Hand-over after the visit to a supplier of handling components. They sell to builders of pick-and-place machines, who bolt the unit into their own equipment, often several side by side, and add their own fingers, switches and valves. They want a pneumatic angular gripper with two jaws for small parts, 1,500 a year.

What it has to do:
- Each jaw swings 20 degrees: 15 outward from parallel and 5 inward past it. A full swing takes 0.015 s.
- Closing moment 0.28 N m, both jaws together, at 6 bar. Supply varies from 4 to 6.5 bar, and it must still open at 4.
- It carries parts of 0.09 kg, gripped up to 20 mm below the body. Each jaw takes a 50 N pull along its length, in line with its pivot.
- If the air is vented, the jaws must stay closed with a reduced grip.

Room and mass:
- Body at most 28 mm wide and 12 mm thick, 57 mm long with jaws, 35 mm across the open jaws. Units are stacked broad face to broad face.
- At most 40 g.

What it must fit:
- Broad faces: two M3 screws 15.4 mm apart.
- End face: two M2.5 screws on a diagonal, 15.2 by 4.5 mm.
- Fingers: two M3 screws 6.4 mm apart, on the outside of each jaw.
- All these screws have 4.5 h6 centring sleeves that enter 2 mm.
- M3 air fittings on one narrow edge. The builders' round 3 mm magnetic switches go into the other and must tell open from closed.

It works in a clean, dry hall at 5 to 60 °C, on filtered air.

This is a premium product: size and grip matter more than price, though not at any cost. Our works is a precision machining shop. At this volume it will not pay for casting dies or moulds, and assembly is by hand at one bench.

# The design

**How much force, and from where**

The closing moment decides the cylinder. In a body of at most 28 mm I can put the jaw pivots about 8 mm either side of the middle. With a lever of 8.26 mm at parallel jaws and 5 % lost at the pins, 280 N mm needs 280 / (8.26 × 0.95) = 36 N. I allow 5 N for seal friction, so the piston must supply about 41 N.

Air alone could do that. A bore of 10 mm fits in 12 mm of thickness, but nothing holds the part when the valve vents. A spring alone, with air only to open, keeps its grip but will not open at 4 bar. Even a 10.5 mm bore, which leaves 0.75 mm walls at the thickness limit, pushes with only 35 N against 41.

So I share the work: a double-acting piston, with a spring that helps to close. Air at 4 bar must still beat the spring, which keeps the spring weak. I choose 0.7 mm wire, 7.9 mm outside, with five active coils. It gives 11 N closed, 12 N at parallel and 14.8 N open. The air then has to pull with 29 N. A bore of 8.7 mm less a 3.45 mm rod leaves 50.1 mm², or 30 N at 6 bar. The sum is (30 + 12 − 5) × 8.26 × 0.95 = 0.29 N m.

**One piston, two jaws**

A wedge between the jaws is simple, but it drives one way only and needs more springs for the other. Links drive both ways, but add two pieces and their pins, each with its own play. I give each jaw an inward arm with a fork at its end, and let both forks engage one cross pin in a head on the piston rod. Piston up closes the jaws, piston down opens them.

Two pins side by side would let each fork keep its full thickness. With 2.5 mm pins and 1 mm between them, each lever loses 1.75 mm. Winning that back makes the body 28.5 mm wide, which is too much. So both forks share one pin on the axis, each halved to 2 mm thick with 0.2 mm between them. Both jaws are then the same piece, turned half round.

The pivots stand at 8.2 mm. Each arm is level at half stroke and swings 10 degrees either way, so the stroke is 2 × 8.2 × tan 10° = 2.9 mm and the pin slides only 0.13 mm in its fork. The fork's prongs take their load in bending. The arm therefore widens to 6.2 mm at its end, which leaves about 1.6 mm of metal beside the slot.

The head is 8.86 mm across and runs in a 9 mm bore cut into both cheeks of the housing. This guide takes the side force when only one jaw meets the part. The head's shoulder meets the floor of that bore as the closed stop. The piston's hub meets the washer over the rod seal as the open stop.

**Everything inside 10.6 mm**

The housing is 25 mm wide and 10.6 mm thick, with 0.95 mm of wall in front of and behind the bore. Under the label recess 0.75 mm remains, and at 6.5 bar that sees roughly 0.65 × 4.35 / 0.75 = 4 MPa. Steel would be strong enough, but the housing holds about 5.9 cm³ and would weigh 46 g by itself. I take 7075-T6, milled from flat bar and hard anodised, with the coat lapped in the cylinder. The bore is cut last, so that the airways keep no burr. The jaws are milled from the same alloy, and their pivot holes are honed.

The lower 10 mm of the housing is 10.3 mm thick, so stacked units touch only on their bodies. The air ports sit 1 mm behind the middle of their edge. On the middle, the upper one would break into the screw hole from the end face.

The other edge stands 2.6 mm further out and carries two C-slots of 3.2 mm, open about 2.6 mm, so a 3 mm switch slides in lengthwise and cannot come out sideways. A ring magnet on the piston's crown works them. It is bonded there, clear of the spring's load, and the gap round it is also the gallery for the upper port.

Piston and seal washer are turned from brass, which does not gall on the coated bore or the rod. The rod with its head is turned from 303 stainless and ground where it runs. The piston screws onto an M2.5 stud. Its thread is blind, with 0.8 mm of brass left below the key socket, so no air passes between the chambers. Nitrile seals suit 5 to 60 °C: a quad ring on the piston, O-rings on rod and cover. The cover carries 0.65 × 59.4 = 39 N, which a 9 mm circlip holds. Dowels, magnet, seals and circlip are bought.

There is no wiring inside. Hoses leave from one edge and switch leads from the other.

**Putting it together**

The rod seal and its washer go in from the cover end. The drive pin is pressed into the head, and the rod comes up from the jaw end, its taper opening the seal. Each jaw slides in level from its side and along its fork onto the pin, then the two pivot dowels are pressed in. The spring follows. The piston is screwed on from above with a 2 mm key to 0.15 N m, with threadlocker, while a fixture holds the jaws closed. Cover, circlip and label finish it. For service, the circlip comes off first; a screw in the cover's M2.5 hole then draws it out, and piston, spring and washer follow without touching the pressed pins.

**Against the brief**

- Swing: met, 15 degrees out and 5 in.
- Time: to be tested. The drillings are not the limit: 172 mm³ in 0.015 s through a 1 mm drilling is 15 m/s. The forks are. I estimate 110 MPa when one jaw takes the whole pull at 6.5 bar, and 160 MPa when 3 g fingers hit the stop at full speed, against perhaps 110 to 165 MPa that the coated alloy bears over millions of swings, so the forks may crack. Before release their prongs must become stouter, with the head's window higher to suit, and their life is then to be tested too. Heavier fingers need throttles and will be slower.
- Closing moment: 0.29 N m if the seals take 5 N. At 7 N it is 0.27 and misses. To be tested on the first units; above about 6.3 N the bore must grow, for which the 12 mm limit leaves room.
- Opening at 4 bar: to be tested. The piston pushes with 23.8 N, which leaves 12.8 N at the start and 9 N at the open stop, against an estimated 5 to 7 N of friction.
- Payload: met at rest. At 20 mm below the body each jaw presses with 140 / 24.5 = 5.7 N. With friction of 0.2 the two faces hold 2.3 N, and 1.7 N at 4 bar, against a weight of 0.88 N. Fast moves are to be tested.
- 50 N along a jaw: met, 50 / (2 × 1.95 × 3) = 4.3 MPa where the dowel bears in the cheeks, and about 50 / 9 = 6 MPa across the jaw at a finger hole, where 7075-T6 yields at about 500 MPa.
- Grip without air: met by estimate, to be confirmed with the friction tests. With 5 N at the seals the spring leaves about 0.055 N m, which holds some 45 g by friction at 20 mm. The full 0.09 kg needs fingers that reach under the part.
- Size: met, 25 × 10.6 × 51 mm, and 31.0 mm across the open jaws.
- Mass: met by estimate at about 31 g, to be weighed.
- Screws, sleeves, fittings and stacking: met. The screws stand 15.4 mm apart on the faces, 15.2 by 4.5 mm on the end and 6.4 mm on the jaws, all with seats 2 mm deep and 4.5 H7 once coated. The ports are M3, and nothing stands out beyond the broad faces.
- Switches: they fit. The field is an estimated 3 mT in the slots, but a stacked neighbour's magnet gives about 2 mT in the nearer one, so switching is to be tested, in a stack as well.
- Temperature: met by the choice of seals, to be confirmed with the friction tests.
- Cost: not costed; the price at 1,500 a year has to be worked out before release. No piece needs a casting die or a mould.

Two things I accept. The jaws have 0.1 mm of side play between the cheeks, so a fingertip 20 mm below the body can wander sideways by about 0.3 mm in all. And the drive head stands 1.3 mm out of the housing when the jaws are open, so a tall part must stay clear of it.

design.py (build123d, millimetres) builds the pieces and their assembly, and ends with product, the parts list, where each made piece names the folder of its shop programs. Its other words: bodies: what moves as one, the first standing still; joins: how the copies of a body hold; joints: a tree, each at 0 in the pose drawn; flexible: thin and springy; stops: copies that meet at the end of a range; loops: pins that close a linkage; springs: their two ends; cables: drawn only; order: each copy with the way it comes from, and how far; show: about six seconds of the product at work; stands: false if it is held, hung or bolted down; mounted: what a wall, door or bench holds; along: threaded on before the wire is fixed; part_of: the larger machine; yearly: how many are made in a year; spec: the ratings, loads, sizes and flows of such a product; drives: what moves each axis; tools: tool points with their payload.

FILE: design.py
"""Pneumatic angular gripper: one double-acting piston swings two jaws, and a spring keeps them closed without air."""

from math import cos, pi, radians, sin, tan

from build123d import *


# Housing. A name that ends in _AT is a depth below the cover end, except CLIP_LUG_AT, a radius; the piston axis is x = y = 0.
# Housing and jaws are sized before hard anodising, which closes each hole and slot by 0.025.
WIDTH, THICK, LENGTH = 25, 10.6, 38
STEP_AT = 28  # the nose and the jaw slot begin here
NOSE_W, NOSE_T, NOSE_CORNER = 22.4, 10.3, 2.2
PORT_EDGE = -NOSE_W / 2
SENSOR_EDGE = PORT_EDGE + WIDTH
SLOT_W = 5.5
LONG_BREAK, BREAK, HOLE_BREAK, ENTRY = 0.4, 0.2, 0.1, 0.3  # chamfers; ENTRY leads a piece in
SENSOR_D, SENSOR_INSET, SENSOR_Y = 3.2, 0.9, 2.25  # C-slots for round 3 mm magnetic switches
SENSOR_SLOTS = [(SENSOR_EDGE - SENSOR_INSET, side * SENSOR_Y) for side in (-1, 1)]
LABEL_L, LABEL_W, LABEL_T, LABEL_AT = 15.2, 5.3, 0.15, 8.2  # type label, blank
RECESS_GAP, RECESS_DEEP = 0.15, 0.2

# Mounting holes and air ports, ISO metric coarse threads
M2_5, M3 = 2.5, 3
PITCH = {M2_5: 0.45, M3: 0.5}
DRILL_POINT = 140
SLEEVE_D, SLEEVE_DEEP = 4.53, 2  # seats for the user's 4.5 h6 centring sleeves, 4.5 H7 once coated
FACE_HOLE_X, FACE_HOLE_AT = 7.7, 17.6
END_HOLES = [(-7.6, -2.25), (7.6, 2.25)]
END_THREAD, END_DRILL = 6.5, 8  # M2.5, depths
PORT_Y, PORTS_AT = 1, (8.2, 22.4)  # M3 x 0.5 ports: the upper opens, the lower closes
PORT_THREAD, PORT_DRILL, AIRWAY_D = 4, 5.5, 1

# Cylinder
MOUTH_D, MOUTH_BREAK = 9, 0.25
CLIP_GROOVE_D, CLIP_GROOVE_W, CLIP_GROOVE_AT = 9.4, 0.9, 1  # DIN 472, size 9
CLIP_AT = CLIP_GROOVE_AT + CLIP_GROOVE_W
BORE_D, BORE_AT = 8.7, 24
CONE_AT, LEAD_IN = 2.9, 30  # this cone leads the seals in and seats the cover
ROD_SEAT_D, ROD_SEAT_DEEP = 5.56, 1.6  # 7/32 inch, for the rod seal
ROD_HOLE = 3.7  # the rod passes clear of the coat
GUIDE_D = 9  # guides the drive head in both cheeks
GUIDE_AT = 27  # its floor is the closed stop

# Jaws and their levers. Both forks lap over one drive pin on the piston axis.
PIVOT_X, PIVOT_AT, PIVOT_D, PIVOT_L = 8.2, 33.5, 3, 10
PRESS, DOWEL_OVER = 0.01, 0.005  # dowel holes are reamed this much under size (N6), and an m6 dowel is this much over on average
PIVOT_PLAY, SIDE_PLAY = 0.06, 0.15  # 0.03 and 0.1 once coated
CLOSED, OPEN = 5, 15  # degrees each way from parallel
JAW_W, JAW_T, JAW_L, JAW_HEEL = 5.2, SLOT_W - SIDE_PLAY, 17.3, 4
JAW_OUT = NOSE_W / 2 - PIVOT_X
JAW_IN = JAW_W - JAW_OUT
FINGER_HOLE_END, FINGER_HOLE_PITCH = 3.5, 6.4  # M3 with sleeve seats for the user's fingers, depth of the seats
FINGER_HOLES = [FINGER_HOLE_END - JAW_L + k * FINGER_HOLE_PITCH for k in range(2)]
JAW_BREAK, JAW_CORNER, ARM_FILLET = 0.15, 0.3, 2
LEVER = PIVOT_X
ARM_L, ARM_H, ARM_TIP_R = LEVER + 1, 4, 1
FORK_H = 6.2  # the arm widens toward its end, so that the fork has stout prongs
ARM_ANGLE = (OPEN - CLOSED) / 2  # the arm is level at half stroke
HEEL_FLAT, RAMP_END = 0.9, 2.9  # the heel falls away to clear the drive head
TONGUE_T, TONGUE_FROM = 4.2, 3.3
LAP_GAP, LAP_FROM = 0.2, 5.9  # the tongue's end is halved
DRIVE_PIN_D, DRIVE_PIN_L = 2.5, 8
FORK_W, FORK_FROM = DRIVE_PIN_D + 0.07, LEVER - 0.3
STROKE = 2 * LEVER * tan(radians((OPEN + CLOSED) / 2))
DRIVE_PIN_AT = PIVOT_AT - STROKE / 2
TOP = PIVOT_AT + (JAW_L - JAW_CORNER) * cos(radians(CLOSED)) + (JAW_OUT - JAW_CORNER) * sin(radians(CLOSED)) + JAW_CORNER  # the closed jaw tips touch z = 0

# Cover and circlip
COVER_AT = CLIP_AT + 0.1  # seated on its cone, the cover leaves the circlip's groove free
COVER_L, COVER_PLAY = 5.2, 0.06
COVER_CONE_FROM = CONE_AT - COVER_AT + COVER_PLAY / 2 / tan(radians(LEAD_IN))
COVER_GROOVE_D, COVER_GROOVE_W, COVER_GROOVE_FROM = 6.3, 2, 1.9
COVER_SEAL = (6, 1.5)  # O-ring
PULLER_THREAD, PULLER_DRILL = 3, 3.7  # blind M2.5: a screw draws the cover out for service
CLIP_T, CLIP_BACK, CLIP_NECK = 0.8, 1.3, 0.7
CLIP_LUG_R, CLIP_LUG_AT, CLIP_LUG_ANGLE, CLIP_HOLE = 1.3, 3.3, 43, 1
CLIP_TURN = 54  # where its gap points

# Piston, measured down from its crown. Its thread is blind, so that no passage joins the two chambers.
PISTON_AT, PISTON_D = 7.4, BORE_D - 0.08
MAGNET_D, MAGNET_BORE, MAGNET_T = 7.5, 4, 2  # gives about 3 mT in the sensor slots, and leaves an air gallery at the upper port
CROWN_D = MAGNET_BORE - 0.1  # the magnet is bonded on it
KEY_AF, KEY_DEEP, KEY_PILOT_D, KEY_PILOT_DEEP = 2, 1.6, 2.05, 2.1  # socket for a 2 mm hexagon key, ISO 2936
PISTON_GROOVE_D, PISTON_GROOVE_W, PISTON_GROOVE_FROM = 5.5, 2.1, 2.7
PISTON_SEAL = (5.28, 1.78)  # quad ring AS568-009, squeezed 11 %
HUB_FROM, HUB_D = 6.4, 6.2  # the long land guides the piston, and the spring bears on its shoulder
SOCKET_DEEP = 1.7  # centres the piston on the rod
PISTON_THREAD, PISTON_DRILL = 5.8, 6.5  # M2.5, from the socket's floor

# Rod seal, the washer that keeps it in and guides the rod, and the spring
ROD_SEAL = (3.2, 1.2)  # O-ring, squeezed 13 %
ROD_BORE = 3.5  # reamed in washer and piston
WASHER_D, WASHER_T = BORE_D - 0.07, 0.7  # its rim centres it in the cylinder
COLLAR_D, COLLAR_H = HUB_D, 1.5  # centres the spring and is the open stop
SPRING_D, SPRING_WIRE, SPRING_COILS, SPRING_FREE = 7.9, 0.7, 5, 17.9  # 11 N closed, 14.8 N open
SPRING_AT = BORE_AT - WASHER_T
SPRING_L = SPRING_AT - PISTON_AT - HUB_FROM
PISTON_L = SPRING_AT - COLLAR_H - STROKE - PISTON_AT

# Piston rod with its drive head
ROD_D, HEAD_D, HEAD_L = ROD_BORE - 0.05, GUIDE_D - 0.14, 9.4
ROD_L = GUIDE_AT - (PISTON_AT + PISTON_L - SOCKET_DEEP)
ROD_LEAD, ROD_LEAD_ANGLE = 0.6, 15  # eases the rod through its seal
ROD_TIP_D = ROD_D - 2 * ROD_LEAD * tan(radians(ROD_LEAD_ANGLE))
RELIEF_D, RELIEF_W = 3.2, 0.8  # run-out for the grinding wheel
STUD_L, STUD_NECK_D, STUD_NECK_W = 4.6, 1.8, 1.1  # M2.5 with its relief to DIN 76-B
WINDOW_W, WINDOW_FROM, WINDOW_TO, WINDOW_R = TONGUE_T + 0.3, 1.7, 8.45, 0.3  # takes the jaws' tongues
SPOT_FACE_D = 3.5  # the drive pin is pressed in flush with it

# Ratings
BAR, BAR_MAX, STROKE_SECONDS = 6, 6.5, 0.015
PUSH_AREA = pi / 4 * BORE_D**2
PULL_AREA = PUSH_AREA - pi / 4 * ROD_D**2


def tap_drill(thread):
    return thread - PITCH[thread]


def point_length(diameter):
    return diameter / 2 / tan(radians(DRILL_POINT / 2))


def cone_length(wide, narrow):
    return (wide - narrow) / 2 / tan(radians(LEAD_IN))


def on_arm(along, across):
    """A point of the jaw's outline, given along and across its lever arm."""
    turn = radians(ARM_ANGLE)
    return along * cos(turn) - across * sin(turn), along * sin(turn) + across * cos(turn)


def half_section(points):
    """The half section (radius, z) of a round feature."""
    with BuildSketch(Plane.XZ) as section:
        Polygon(*points, align=None)
    return section.sketch


def tapped_hole(thread, thread_deep, drill_deep):
    """A blind tapped hole with its countersink and drill point, pointing down from the origin."""
    core = tap_drill(thread) / 2
    with BuildPart() as hole:
        revolve(half_section([(0, 0), (thread / 2 + HOLE_BREAK, 0), (thread / 2, -HOLE_BREAK), (thread / 2, -thread_deep), (core, -thread_deep),
                              (core, -drill_deep), (0, -drill_deep - point_length(2 * core))]), Axis.Z)
    return hole.part


def sleeve_seat(thread, rim, mouth):
    """A counterbore with a chamfered rim and a countersunk thread mouth in its floor, pointing down from the origin."""
    r = SLEEVE_D / 2
    with BuildPart() as seat:
        revolve(half_section([(0, 0), (r + rim, 0), (r, -rim), (r, -SLEEVE_DEEP), (thread / 2 + mouth, -SLEEVE_DEEP),
                              (thread / 2, -SLEEVE_DEEP - mouth), (0, -SLEEVE_DEEP - mouth)]), Axis.Z)
    return seat.part


HOUSING_OUTLINE = [(PORT_EDGE, 0), (PORT_EDGE, NOSE_CORNER - LENGTH), (PORT_EDGE + NOSE_CORNER, -LENGTH), (-PORT_EDGE - NOSE_CORNER, -LENGTH),
                   (-PORT_EDGE, NOSE_CORNER - LENGTH), (-PORT_EDGE, -STEP_AT), (SENSOR_EDGE, -STEP_AT), (SENSOR_EDGE, 0)]


def make_housing():
    """Origin: the centre of the bore's mouth."""
    front, back = Plane.XZ.offset(THICK / 2), Plane(origin=(0, THICK / 2, 0), x_dir=(1, 0, 0), z_dir=(0, 1, 0))
    seat, end_seat = sleeve_seat(M3, BREAK, BREAK), sleeve_seat(M2_5, BREAK, HOLE_BREAK)
    port, end_hole = tapped_hole(M3, PORT_THREAD, PORT_DRILL), tapped_hole(M2_5, END_THREAD, END_DRILL)
    with BuildPart() as housing:
        with BuildSketch(Plane.XZ):
            Polygon(*HOUSING_OUTLINE, align=None)
        extrude(amount=THICK / 2, both=True)
        rims = [edge for face in housing.faces().filter_by(Axis.Y) for edge in face.edges()]
        chamfer([edge for edge in rims if edge.center().Z < -BREAK], LONG_BREAK)

        # The sensor rail with its chamfered lower end and its slots, then the broken rim of the cover end
        chamfer(housing.edges().filter_by(Axis.Y).sort_by_distance((SENSOR_EDGE, 0, -STEP_AT))[0], ENTRY)
        with BuildSketch(Plane.XY):
            with Locations(*SENSOR_SLOTS):
                Circle(SENSOR_D / 2)
        extrude(amount=-STEP_AT, mode=Mode.SUBTRACT)
        chamfer(housing.faces().sort_by(Axis.Z)[-1].edges(), BREAK)

        # The nose lies a little below the faces on which the grippers are stacked
        with BuildSketch(Plane.YZ):
            Polygon((NOSE_T / 2, -STEP_AT), (NOSE_T / 2, -LENGTH), (THICK, -LENGTH), (THICK, THICK - NOSE_T / 2 - STEP_AT), align=None)
            mirror(about=Plane.YZ)
        extrude(amount=WIDTH, both=True, mode=Mode.SUBTRACT)

        # Jaw slot, with its edge broken on the port side
        with BuildSketch(Plane.XY.offset(-STEP_AT)):
            Rectangle(2 * WIDTH, SLOT_W)
        extrude(amount=STEP_AT - LENGTH, mode=Mode.SUBTRACT)
        with BuildSketch(Plane.YZ.offset(PORT_EDGE)):
            with Locations((0, BREAK - STEP_AT)):
                Rectangle(SLOT_W + 2 * BREAK, LENGTH, align=(Align.CENTER, Align.MAX))
        extrude(amount=BREAK, taper=45, mode=Mode.SUBTRACT)

        # Cylinder with circlip groove, rod seal seat, rod hole and the guide of the drive head
        mouth, groove, bore, rod, guide = MOUTH_D / 2, CLIP_GROOVE_D / 2, BORE_D / 2, ROD_HOLE / 2, GUIDE_D / 2
        revolve(half_section([
            (0, 0), (mouth + MOUTH_BREAK, 0), (mouth, -MOUTH_BREAK), (mouth, -CLIP_GROOVE_AT), (groove, -CLIP_GROOVE_AT), (groove, -CLIP_AT), (mouth, -CLIP_AT),
            (mouth, -CONE_AT), (bore, -CONE_AT - cone_length(MOUTH_D, BORE_D)), (bore, -BORE_AT),
            (ROD_SEAT_D / 2 + ENTRY, -BORE_AT), (ROD_SEAT_D / 2, -BORE_AT - ENTRY), (ROD_SEAT_D / 2, -BORE_AT - ROD_SEAT_DEEP), (rod, -BORE_AT - ROD_SEAT_DEEP),
            (rod, ENTRY - GUIDE_AT), (rod + ENTRY, -GUIDE_AT), (guide, -GUIDE_AT), (guide, BREAK - LENGTH), (guide + BREAK, -LENGTH), (0, -LENGTH)]), Axis.Z, mode=Mode.SUBTRACT)

        # Pivot holes through both cheeks
        for side in (-1, 1):
            with Locations(Plane(origin=(0, side * NOSE_T / 2, -PIVOT_AT), x_dir=(1, 0, 0), z_dir=(0, side, 0))):
                with GridLocations(2 * PIVOT_X, 0, 2, 1):
                    CounterSinkHole((PIVOT_D - PRESS) / 2, PIVOT_D / 2 + HOLE_BREAK, NOSE_T / 2, 90)

        # Mounting holes through the broad faces, with seats on both sides for stacking
        with Locations(Plane.XZ * Pos(0, -FACE_HOLE_AT)):
            with GridLocations(2 * FACE_HOLE_X, 0, 2, 1):
                Hole(M3 / 2)
        with Locations(front * Pos(0, -FACE_HOLE_AT), back * Pos(0, FACE_HOLE_AT)):
            with GridLocations(2 * FACE_HOLE_X, 0, 2, 1):
                add(seat, mode=Mode.SUBTRACT)

        # Mounting holes in the cover end
        with Locations(*END_HOLES):
            add(end_seat, mode=Mode.SUBTRACT)
            add(end_hole, mode=Mode.SUBTRACT)

        # Air ports and their drillings into the bore
        with Locations(*[Plane(origin=(PORT_EDGE, PORT_Y, -at), z_dir=(-1, 0, 0)) for at in PORTS_AT]):
            add(port, mode=Mode.SUBTRACT)
            Hole(AIRWAY_D / 2, -PORT_EDGE)

        # Label recess
        with BuildSketch(front):
            with Locations((0, -LABEL_AT)):
                SlotOverall(LABEL_L + 2 * RECESS_GAP, LABEL_W + 2 * RECESS_GAP)
        extrude(amount=-RECESS_DEEP, mode=Mode.SUBTRACT)
    return housing.part


def jaw_outline():
    """Corners (x, z, radius) of the jaw, counter-clockwise; the arm points to +x."""
    under = (JAW_IN, JAW_IN * tan(radians(ARM_ANGLE)) - ARM_H / 2 / cos(radians(ARM_ANGLE)))
    return [(-JAW_OUT, -JAW_L, JAW_CORNER), (JAW_IN, -JAW_L, JAW_CORNER), (*under, ARM_FILLET),
            (*on_arm(ARM_L, -FORK_H / 2), ARM_TIP_R), (*on_arm(ARM_L, FORK_H / 2), ARM_TIP_R),
            (*on_arm(RAMP_END, ARM_H / 2), ARM_FILLET), (HEEL_FLAT, JAW_HEEL, ARM_FILLET), (-JAW_OUT, JAW_HEEL, JAW_CORNER)]


def make_jaw():
    """Origin: the middle of the pivot hole, with the jaw parallel to z."""
    seat = sleeve_seat(M3, HOLE_BREAK, HOLE_BREAK)
    with BuildPart() as jaw:
        with BuildSketch(Plane.XZ) as outline:
            Polygon(*[(x, z) for x, z, _ in jaw_outline()], align=None)
            for x, z, radius in jaw_outline():
                fillet(outline.vertices().sort_by_distance((x, z, 0))[0], radius)
        extrude(amount=JAW_T / 2, both=True)
        chamfer([edge for face in jaw.faces().filter_by(Axis.Y) for edge in face.edges()], JAW_BREAK)

        # The tongue that enters the drive head, the half lap that passes the other jaw's, and the fork with a flared mouth
        for side, level, start in ((-1, -TONGUE_T / 2, TONGUE_FROM), (1, TONGUE_T / 2, TONGUE_FROM), (1, -LAP_GAP / 2, LAP_FROM)):
            with BuildSketch(Plane.XZ.offset(level)):
                with Locations(Rot(0, 0, ARM_ANGLE) * Pos(start, 0)):
                    Rectangle(ARM_L, 2 * ARM_H, align=(Align.MIN, Align.CENTER))
            extrude(amount=side * JAW_T, mode=Mode.SUBTRACT)
        with BuildSketch(Plane.XZ):
            SlotCenterPoint(on_arm(ARM_L, 0), on_arm(FORK_FROM, 0), FORK_W)
            with Locations(Rot(0, 0, ARM_ANGLE) * Pos(ARM_L, 0)):
                Polygon((-ENTRY, -FORK_W / 2), (ENTRY, -FORK_W / 2 - 2 * ENTRY), (ENTRY, FORK_W / 2 + 2 * ENTRY), (-ENTRY, FORK_W / 2), align=None)
        extrude(amount=JAW_T, both=True, mode=Mode.SUBTRACT)

        # Pivot hole
        with Locations(*[Plane(origin=(0, side * JAW_T / 2, 0), z_dir=(0, side, 0)) for side in (-1, 1)]):
            CounterSinkHole((PIVOT_D + PIVOT_PLAY) / 2, PIVOT_D / 2 + BREAK, JAW_T, 90)

        # Finger holes: a seat outside, the thread inside
        with Locations(*[Plane(origin=(-JAW_OUT, 0, z), z_dir=(-1, 0, 0)) for z in FINGER_HOLES]):
            add(seat, mode=Mode.SUBTRACT)
        with Locations(*[Plane(origin=(JAW_IN, 0, z), z_dir=(1, 0, 0)) for z in FINGER_HOLES]):
            CounterSinkHole(M3 / 2, M3 / 2 + HOLE_BREAK, JAW_W, 90)
    return jaw.part


def make_piston_rod():
    """Origin: the shoulder between rod and drive head."""
    rod, head, stud, neck, end = ROD_D / 2, HEAD_D / 2, M2_5 / 2, STUD_NECK_D / 2, ROD_L + STUD_L
    with BuildPart() as piston_rod:
        revolve(half_section([
            (0, -HEAD_L), (head - ENTRY, -HEAD_L), (head, ENTRY - HEAD_L), (head, -ENTRY), (head - ENTRY, 0), (RELIEF_D / 2, 0), (RELIEF_D / 2, RELIEF_W),
            (rod, RELIEF_W), (rod, ROD_L - ROD_LEAD), (ROD_TIP_D / 2, ROD_L), (neck, ROD_L), (neck, ROD_L + STUD_NECK_W), (stud, ROD_L + STUD_NECK_W),
            (stud, end - ENTRY), (stud - ENTRY, end), (0, end)]), Axis.Z)

        # Window for the jaws' tongues
        with BuildSketch(Plane.YZ):
            with Locations((0, -(WINDOW_FROM + WINDOW_TO) / 2)):
                RectangleRounded(WINDOW_W, WINDOW_TO - WINDOW_FROM, WINDOW_R)
        extrude(amount=HEAD_D, both=True, mode=Mode.SUBTRACT)

        # Spot face and hole of the drive pin
        spot_face = Plane.XZ.offset(DRIVE_PIN_L / 2) * Pos(0, GUIDE_AT - DRIVE_PIN_AT)
        with Locations(spot_face):
            Cylinder(SPOT_FACE_D / 2, head, align=(Align.CENTER, Align.CENTER, Align.MIN), mode=Mode.SUBTRACT)
            CounterSinkHole((DRIVE_PIN_D - PRESS) / 2, DRIVE_PIN_D / 2 + BREAK, HEAD_D, 90)
    return piston_rod.part


def make_piston():
    """Origin: the centre of the crown."""
    crown, land, root, hub, groove_end = CROWN_D / 2, PISTON_D / 2, PISTON_GROOVE_D / 2, HUB_D / 2, PISTON_GROOVE_FROM + PISTON_GROOVE_W
    thread = tapped_hole(M2_5, PISTON_THREAD, PISTON_DRILL)
    with BuildPart() as piston:
        revolve(half_section([
            (0, 0), (crown - BREAK, 0), (crown, -BREAK), (crown, -MAGNET_T), (land - BREAK, -MAGNET_T), (land, -MAGNET_T - BREAK),
            (land, -PISTON_GROOVE_FROM), (root, -PISTON_GROOVE_FROM), (root, -groove_end), (land, -groove_end), (land, BREAK - HUB_FROM), (land - BREAK, -HUB_FROM),
            (hub, -HUB_FROM), (hub, BREAK - PISTON_L), (hub - BREAK, -PISTON_L), (0, -PISTON_L)]), Axis.Z)

        # Key socket in the crown
        CounterSinkHole(KEY_PILOT_D / 2, KEY_PILOT_D / 2 + BREAK, KEY_PILOT_DEEP, 90)
        with BuildSketch():
            RegularPolygon(KEY_AF / 2, 6, major_radius=False)
        extrude(amount=-KEY_DEEP, mode=Mode.SUBTRACT)

        # Socket and blind thread for the rod
        hub_end = Plane(origin=(0, 0, -PISTON_L), z_dir=(0, 0, -1))
        with Locations(hub_end):
            CounterSinkHole(ROD_BORE / 2, ROD_BORE / 2 + BREAK, SOCKET_DEEP, 90)
        with Locations(hub_end.offset(-SOCKET_DEEP)):
            add(thread, mode=Mode.SUBTRACT)
    return piston.part


def make_cover():
    """Origin: the centre of the outer face."""
    flange, spigot, root = (MOUTH_D - COVER_PLAY) / 2, (BORE_D - COVER_PLAY) / 2, COVER_GROOVE_D / 2
    groove_end = COVER_GROOVE_FROM + COVER_GROOVE_W
    puller_hole = tapped_hole(M2_5, PULLER_THREAD, PULLER_DRILL)
    with BuildPart() as cover:
        revolve(half_section([
            (0, 0), (flange - HOLE_BREAK, 0), (flange, -HOLE_BREAK), (flange, -COVER_CONE_FROM), (spigot, -COVER_CONE_FROM - cone_length(MOUTH_D, BORE_D)), (spigot, -COVER_GROOVE_FROM),
            (root, -COVER_GROOVE_FROM), (root, -groove_end), (spigot, -groove_end), (spigot, BREAK - COVER_L), (spigot - BREAK, -COVER_L), (0, -COVER_L)]), Axis.Z)
        add(puller_hole, mode=Mode.SUBTRACT)
    return cover.part


def make_seal_washer():
    """Origin: the centre of the underside."""
    rim, collar, high = WASHER_D / 2, COLLAR_D / 2, WASHER_T + COLLAR_H
    with BuildPart() as washer:
        revolve(half_section([(0, 0), (rim - BREAK, 0), (rim, BREAK), (rim, WASHER_T), (collar, WASHER_T), (collar, high - BREAK), (collar - BREAK, high), (0, high)]), Axis.Z)
        with Locations(Plane(origin=(0, 0, 0), z_dir=(0, 0, -1))):
            CounterSinkHole(ROD_BORE / 2, ROD_BORE / 2 + HOLE_BREAK, high, 90)
    return washer.part


def ring(outside, bore, high):
    with BuildPart() as part:
        with BuildSketch():
            Circle(outside / 2)
            Circle(bore / 2, mode=Mode.SUBTRACT)
        extrude(amount=high)
    return part.part


def make_spring():
    return ring(SPRING_D, SPRING_D - 2 * SPRING_WIRE, SPRING_L)


def make_label():
    with BuildPart() as label:
        with BuildSketch():
            SlotOverall(LABEL_L, LABEL_W)
        extrude(amount=LABEL_T)
    return label.part


# Bought parts


def make_magnet():
    with BuildPart() as magnet:
        add(ring(MAGNET_D, MAGNET_BORE, MAGNET_T))
        chamfer(magnet.edges().filter_by(GeomType.CIRCLE), BREAK)
    return magnet.part


def make_dowel(diameter, length):
    with BuildPart() as dowel:
        Cylinder((diameter + DOWEL_OVER) / 2, length, align=(Align.CENTER, Align.CENTER, Align.MIN))
        chamfer(dowel.edges().filter_by(GeomType.CIRCLE), diameter / 10)
    return dowel.part


def make_o_ring(bore, cord):
    with BuildPart() as o_ring:
        Torus((bore + cord) / 2, cord / 2)
    return o_ring.part


def make_quad_ring(bore, cord):
    lobe = cord / 5
    with BuildPart() as quad_ring:
        with BuildSketch(Plane.XZ):
            with Locations(((bore + cord) / 2, 0)):
                Rectangle(cord - 2 * lobe, cord - 2 * lobe)
                with GridLocations(cord - 2 * lobe, cord - 2 * lobe, 2, 2):
                    Circle(lobe)
        revolve(axis=Axis.Z)
    return quad_ring.part


def make_circlip():
    """As it sits in its groove, with the gap toward +x."""
    outside, shift = CLIP_GROOVE_D / 2, (CLIP_BACK - CLIP_NECK) / 2
    lugs = [Rot(0, 0, side * CLIP_LUG_ANGLE) * Pos(CLIP_LUG_AT, 0) for side in (-1, 1)]
    with BuildPart() as circlip:
        with BuildSketch():
            Circle(outside)
            with Locations((shift, 0)):
                Circle(outside - CLIP_BACK + shift, mode=Mode.SUBTRACT)
            Polygon((0, 0), *[(CLIP_GROOVE_D, side * CLIP_GROOVE_D * tan(radians(CLIP_LUG_ANGLE))) for side in (-1, 1)], align=None, mode=Mode.SUBTRACT)
            with Locations(*lugs):
                Circle(CLIP_LUG_R)
                Circle(CLIP_HOLE / 2, mode=Mode.SUBTRACT)
        extrude(amount=CLIP_T)
    return circlip.part


def at(depth, x=0, y=0):
    """A point of the product, at a depth below the cover end."""
    return x, y, TOP - depth


if __name__ == "__main__":
    jaw, pivot_pin = make_jaw(), make_dowel(PIVOT_D, PIVOT_L)
    assembly = Compound(children=[
        Location(at(0)) * make_housing(),  # Housing-1
        Location(at(PIVOT_AT, -PIVOT_X), (0, -CLOSED, 0)) * jaw,  # Jaw-1
        Location(at(PIVOT_AT, PIVOT_X), (0, CLOSED, 180)) * jaw,  # Jaw-2
        *[Location(at(PIVOT_AT, side * PIVOT_X, PIVOT_L / 2), (90, 0, 0)) * pivot_pin for side in (-1, 1)],  # Pivot pin
        Location(at(GUIDE_AT)) * make_piston_rod(),  # Piston rod-1
        Location(at(DRIVE_PIN_AT, 0, DRIVE_PIN_L / 2), (90, 0, 0)) * make_dowel(DRIVE_PIN_D, DRIVE_PIN_L),  # Drive pin-1
        Location(at(BORE_AT + ROD_SEAT_DEEP - ROD_SEAL[1] / 2)) * make_o_ring(*ROD_SEAL),  # Rod seal-1
        Location(at(BORE_AT)) * make_seal_washer(),  # Seal washer-1
        Location(at(SPRING_AT)) * make_spring(),  # Spring-1
        Location(at(PISTON_AT + MAGNET_T)) * make_magnet(),  # Magnet-1
        Location(at(PISTON_AT)) * make_piston(),  # Piston-1
        Location(at(PISTON_AT + PISTON_GROOVE_FROM + PISTON_GROOVE_W / 2)) * make_quad_ring(*PISTON_SEAL),  # Piston seal-1
        Location(at(COVER_AT)) * make_cover(),  # Cover-1
        Location(at(COVER_AT + COVER_GROOVE_FROM + COVER_GROOVE_W / 2)) * make_o_ring(*COVER_SEAL),  # Cover seal-1
        Location(at(CLIP_AT), (0, 0, CLIP_TURN)) * make_circlip(),  # Circlip-1
        Location(at(LABEL_AT, 0, RECESS_DEEP - THICK / 2), (90, 0, 0)) * make_label(),  # Label-1
    ])

UP, DOWN, FRONT, REAR = [0, 0, 1], [0, 0, -1], [0, -1, 0], [0, 1, 0]
ARM_RISE = radians(ARM_ANGLE + CLOSED)
FORKS = {side: [side * cos(ARM_RISE), 0, -sin(ARM_RISE)] for side in (-1, 1)}  # from the drive pin toward each pivot
FORK_ON, JAW_ENTRY = ARM_L - ENTRY - LEVER, 14  # a jaw goes in level through the head's window, and then along its fork onto the pin
JAW_WAYS = {side: [[FORK_ON * way for way in FORKS[side]], [side * JAW_ENTRY, 0, 0]] for side in (-1, 1)}
PARALLEL = LEVER * tan(radians(ARM_ANGLE)) - STROKE / 2  # where the piston stands with the jaws parallel
HARD_ANODISED = "#bfad98 anodised aluminium"

product = {
    "name": "Pneumatic angular gripper, two jaws, size 25",
    "yearly": 1500,
    "pieces": {
        "Housing": {"folder": "housing", "material": "aluminium 7075-T6", "finish": HARD_ANODISED},
        "Jaw": {"folder": "jaw", "material": "aluminium 7075-T6", "finish": HARD_ANODISED},
        "Piston rod": {"folder": "piston_rod", "material": "stainless steel 303", "finish": "stainless steel",
                       "threads": [{"male": True, "d": M2_5, "pitch": PITCH[M2_5], "from": [0, 0, ROD_L + STUD_NECK_W], "to": [0, 0, ROD_L + STUD_L]}]},
        "Piston": {"folder": "piston", "material": "brass C360", "finish": "brass",
                   "threads": [{"male": False, "d": M2_5, "pitch": PITCH[M2_5], "from": [0, 0, SOCKET_DEEP - PISTON_L], "to": [0, 0, SOCKET_DEEP + PISTON_THREAD - PISTON_L]}]},
        "Cover": {"folder": "cover", "material": "stainless steel 303", "finish": "stainless steel"},
        "Seal washer": {"folder": "seal_washer", "material": "brass C360", "finish": "brass"},
        "Spring": {"folder": "spring", "material": "spring steel", "finish": "phosphated steel"},
        "Label": {"folder": "label", "material": "PET", "finish": "#2f66cc plastic"},
        "Pivot pin": {"bought": "ISO 8734 hardened dowel pin 3 m6 x 10", "material": "hardened steel", "finish": "steel"},
        "Drive pin": {"bought": "ISO 8734 hardened dowel pin 2.5 m6 x 8", "material": "hardened steel", "finish": "steel"},
        "Magnet": {"bought": "NdFeB ring magnet 7.5 x 4 x 2, N48H, axial, nickel plated", "material": "neodymium", "finish": "nickel", "grams": 0.47},
        "Piston seal": {"bought": "quad ring seal 5.28 x 1.78 NBR 70", "material": "rubber NBR", "finish": "black rubber"},
        "Rod seal": {"bought": "ORING 3.2x1.2", "material": "rubber NBR"},
        "Cover seal": {"bought": "ORING 6x1.5", "material": "rubber NBR"},
        "Circlip": {"bought": "DIN 472 internal circlip 9 x 0.8", "material": "spring steel", "finish": "blackened steel", "flexible": True},
    },
    "bodies": {
        "housing": ["Housing-1"],
        "piston": ["Piston-1", "Piston rod-1", "Drive pin-1", "Piston seal-1", "Magnet-1"],
        "left jaw": ["Jaw-1"],
        "right jaw": ["Jaw-2"],
    },
    "joins": [
        ["Pivot pin-1", "Housing-1", "press"], ["Pivot pin-2", "Housing-1", "press"],
        ["Drive pin-1", "Piston rod-1", "press"],
        ["Magnet-1", "Piston-1", "glue"],
        ["Piston-1", "Piston rod-1", "glue"],  # screwed on with medium threadlocker
        ["Label-1", "Housing-1", "glue"],  # self-adhesive film
        ["Circlip-1", "Housing-1", "snap"],  # closed with pliers and let go in its groove
    ],
    "joints": [  # all three count positive toward closing
        {"name": "piston", "type": "slide", "on": "housing", "moves": "piston", "at": at(GUIDE_AT), "axis": UP, "range": [-STROKE, 0]},
        {"name": "left jaw", "type": "hinge", "on": "housing", "moves": "left jaw", "at": at(PIVOT_AT, -PIVOT_X), "axis": FRONT, "range": [-CLOSED - OPEN, 0]},
        {"name": "right jaw", "type": "hinge", "on": "housing", "moves": "right jaw", "at": at(PIVOT_AT, PIVOT_X), "axis": REAR, "range": [-CLOSED - OPEN, 0]},
    ],
    "loops": [
        {"between": ["left jaw", "piston"], "type": "slot", "at": at(DRIVE_PIN_AT, 0, TONGUE_T / 4), "axis": FRONT, "along": FORKS[-1]},
        {"between": ["right jaw", "piston"], "type": "slot", "at": at(DRIVE_PIN_AT, 0, -TONGUE_T / 4), "axis": FRONT, "along": FORKS[1]},
    ],
    "stops": [
        {"joint": "piston", "at": 0, "between": ["Piston rod-1", "Housing-1"]},
        {"joint": "piston", "at": -STROKE, "between": ["Piston-1", "Seal washer-1"]},
    ],
    "springs": [{"copy": "Spring-1", "from": ["housing", at(SPRING_AT)], "to": ["piston", at(SPRING_AT - SPRING_L)]}],
    # The cylinder is the housing's own bore. Rated is the air's pull at 6 bar and peak its push at 6.5 bar, both without spring and friction
    "drives": [{"joint": "piston", "by": ["Housing-1", "Piston-1"], "rated": round(PULL_AREA * BAR / 10), "peak": round(PUSH_AREA * BAR_MAX / 10),
                "speed": round(STROKE / STROKE_SECONDS), "brake": False}],
    # The workpiece hangs between both jaws, in fingers that the user makes
    "tools": [{"on": "Jaw-1", "at": at(PIVOT_AT + JAW_L - FINGER_HOLE_END), "payload_kg": 0.09}],
    # Supply: filtered air at 6 bar (4 to 6.5) from a 5/2 valve of the host machine; the upper port opens, the lower port closes.
    # A stop vents the valve, and the spring keeps the grip. The host's 24 V switches go into the sensor slots: the gripper has no wiring of its own.
    "cables": [],
    # Greased for life as it is put together: seal grease (NLGI 1, for NBR) on bore, rod, washer and all three seals;
    # lithium grease with MoS2 (NLGI 2) in the pivot holes and forks, on the jaws' sides and on the drive head.
    "order": [
        {"put": ["Housing-1"]},
        {"put": ["Rod seal-1"], "from": UP, "travel": 30},  # greased, on a mandrel, into its empty seat
        {"put": ["Seal washer-1"], "from": UP, "travel": 30},
        {"group": "rod", "steps": [{"put": ["Piston rod-1"]}, {"put": ["Drive pin-1"], "from": FRONT, "travel": 10}]},  # a shim fills the window, and the punch stops on the spot face
        {"put": ["@rod"], "from": DOWN, "travel": 28},  # greased; a sleeve holds the washer down while the rod's taper opens the seal
        {"put": ["Jaw-1"], "path": JAW_WAYS[-1]},  # pivot hole, fork and sides greased
        {"put": ["Jaw-2"], "path": JAW_WAYS[1]},
        {"put": ["Pivot pin-1", "Pivot pin-2"], "from": FRONT, "travel": 12},  # a shim beside each jaw carries the front cheek and keeps the side play
        {"put": ["Spring-1"], "from": UP, "travel": 30},
        {"group": "piston", "steps": [{"put": ["Piston-1"]}, {"put": ["Magnet-1"], "from": UP, "travel": 5}, {"put": ["Piston seal-1"], "from": DOWN, "travel": 10}]},
        {"put": ["@piston"], "from": UP, "travel": 25},  # greased; a fixture holds the jaws closed, and a hexagon key screws it on to 0.15 N m
        {"group": "cover", "steps": [{"put": ["Cover-1"]}, {"put": ["Cover seal-1"], "from": DOWN, "travel": 5}]},
        {"put": ["@cover"], "from": UP, "travel": 10},
        {"put": ["Circlip-1"], "from": UP, "travel": 5},
        {"put": ["Label-1"], "from": FRONT, "travel": 5},
    ],
    "show": [
        {"move": {"piston": -STROKE}, "seconds": 1.2},  # open
        {"move": {"piston": PARALLEL}, "seconds": 1},  # grip
        {"move": {"piston": PARALLEL}, "seconds": 0.6},  # hold
        {"move": {"piston": -STROKE}, "seconds": 0.8},  # let go
        {"move": {"piston": 0}, "seconds": 0.8},
        {"move": {"piston": -STROKE}, "seconds": 0.6},
        {"move": {"piston": 0}, "seconds": 1},  # vented: the spring closes the jaws
    ],
    "stands": False,  # it only balances on its jaw tips; in use two screws hold it, through the faces or in the cover end
    "mounted": ["Housing-1"],
    "part_of": "pick-and-place machine",
    "spec": {
        "size": [WIDTH, THICK, 51],
        "grams": 35,
        "mates": [["Housing-1", "M3"], ["Jaw-1", "M3"], ["Jaw-2", "M3"]],
        # Closing at 6 bar with parallel jaws: air (30 N) and spring (12 N), less 5 N at the seals, on levers of 8.26 with 5 % lost at the pins,
        # give 0.29 N m. The rating is 0.14 N m a jaw; as the jaws move alike, their sum of 280 N mm stands at the left one.
        "work": [{"drive": "piston", "by": "fluid", "out": "left jaw", "travel": CLOSED + OPEN, "newtons": 280, "rated": round(PULL_AREA * BAR / 10)}],
        "loads": [{"in": "Housing-1", "bar": BAR_MAX}, {"joint": "left jaw", "newton_metres": 0.14}, {"joint": "right jaw", "newton_metres": 0.14},
                  {"on": "Jaw-1", "newtons": 50, "way": DOWN, "at": at(PIVOT_AT + JAW_L - FINGER_HOLE_END, -PIVOT_X)}],
        # Each port ends in its own chamber, which fills and vents by the same way
        "flows": [{"of": "air", "bar": BAR_MAX, "in": at(PORTS_AT[0], PORT_EDGE + 1, PORT_Y), "out": at(PORTS_AT[0], -(BORE_D + MAGNET_D) / 4), "bore": 0.5},
                  {"of": "air", "bar": BAR_MAX, "in": at(PORTS_AT[1], PORT_EDGE + 1, PORT_Y), "out": at(PORTS_AT[1], -(BORE_D + SPRING_D) / 4), "bore": 0.5}],
    },
}
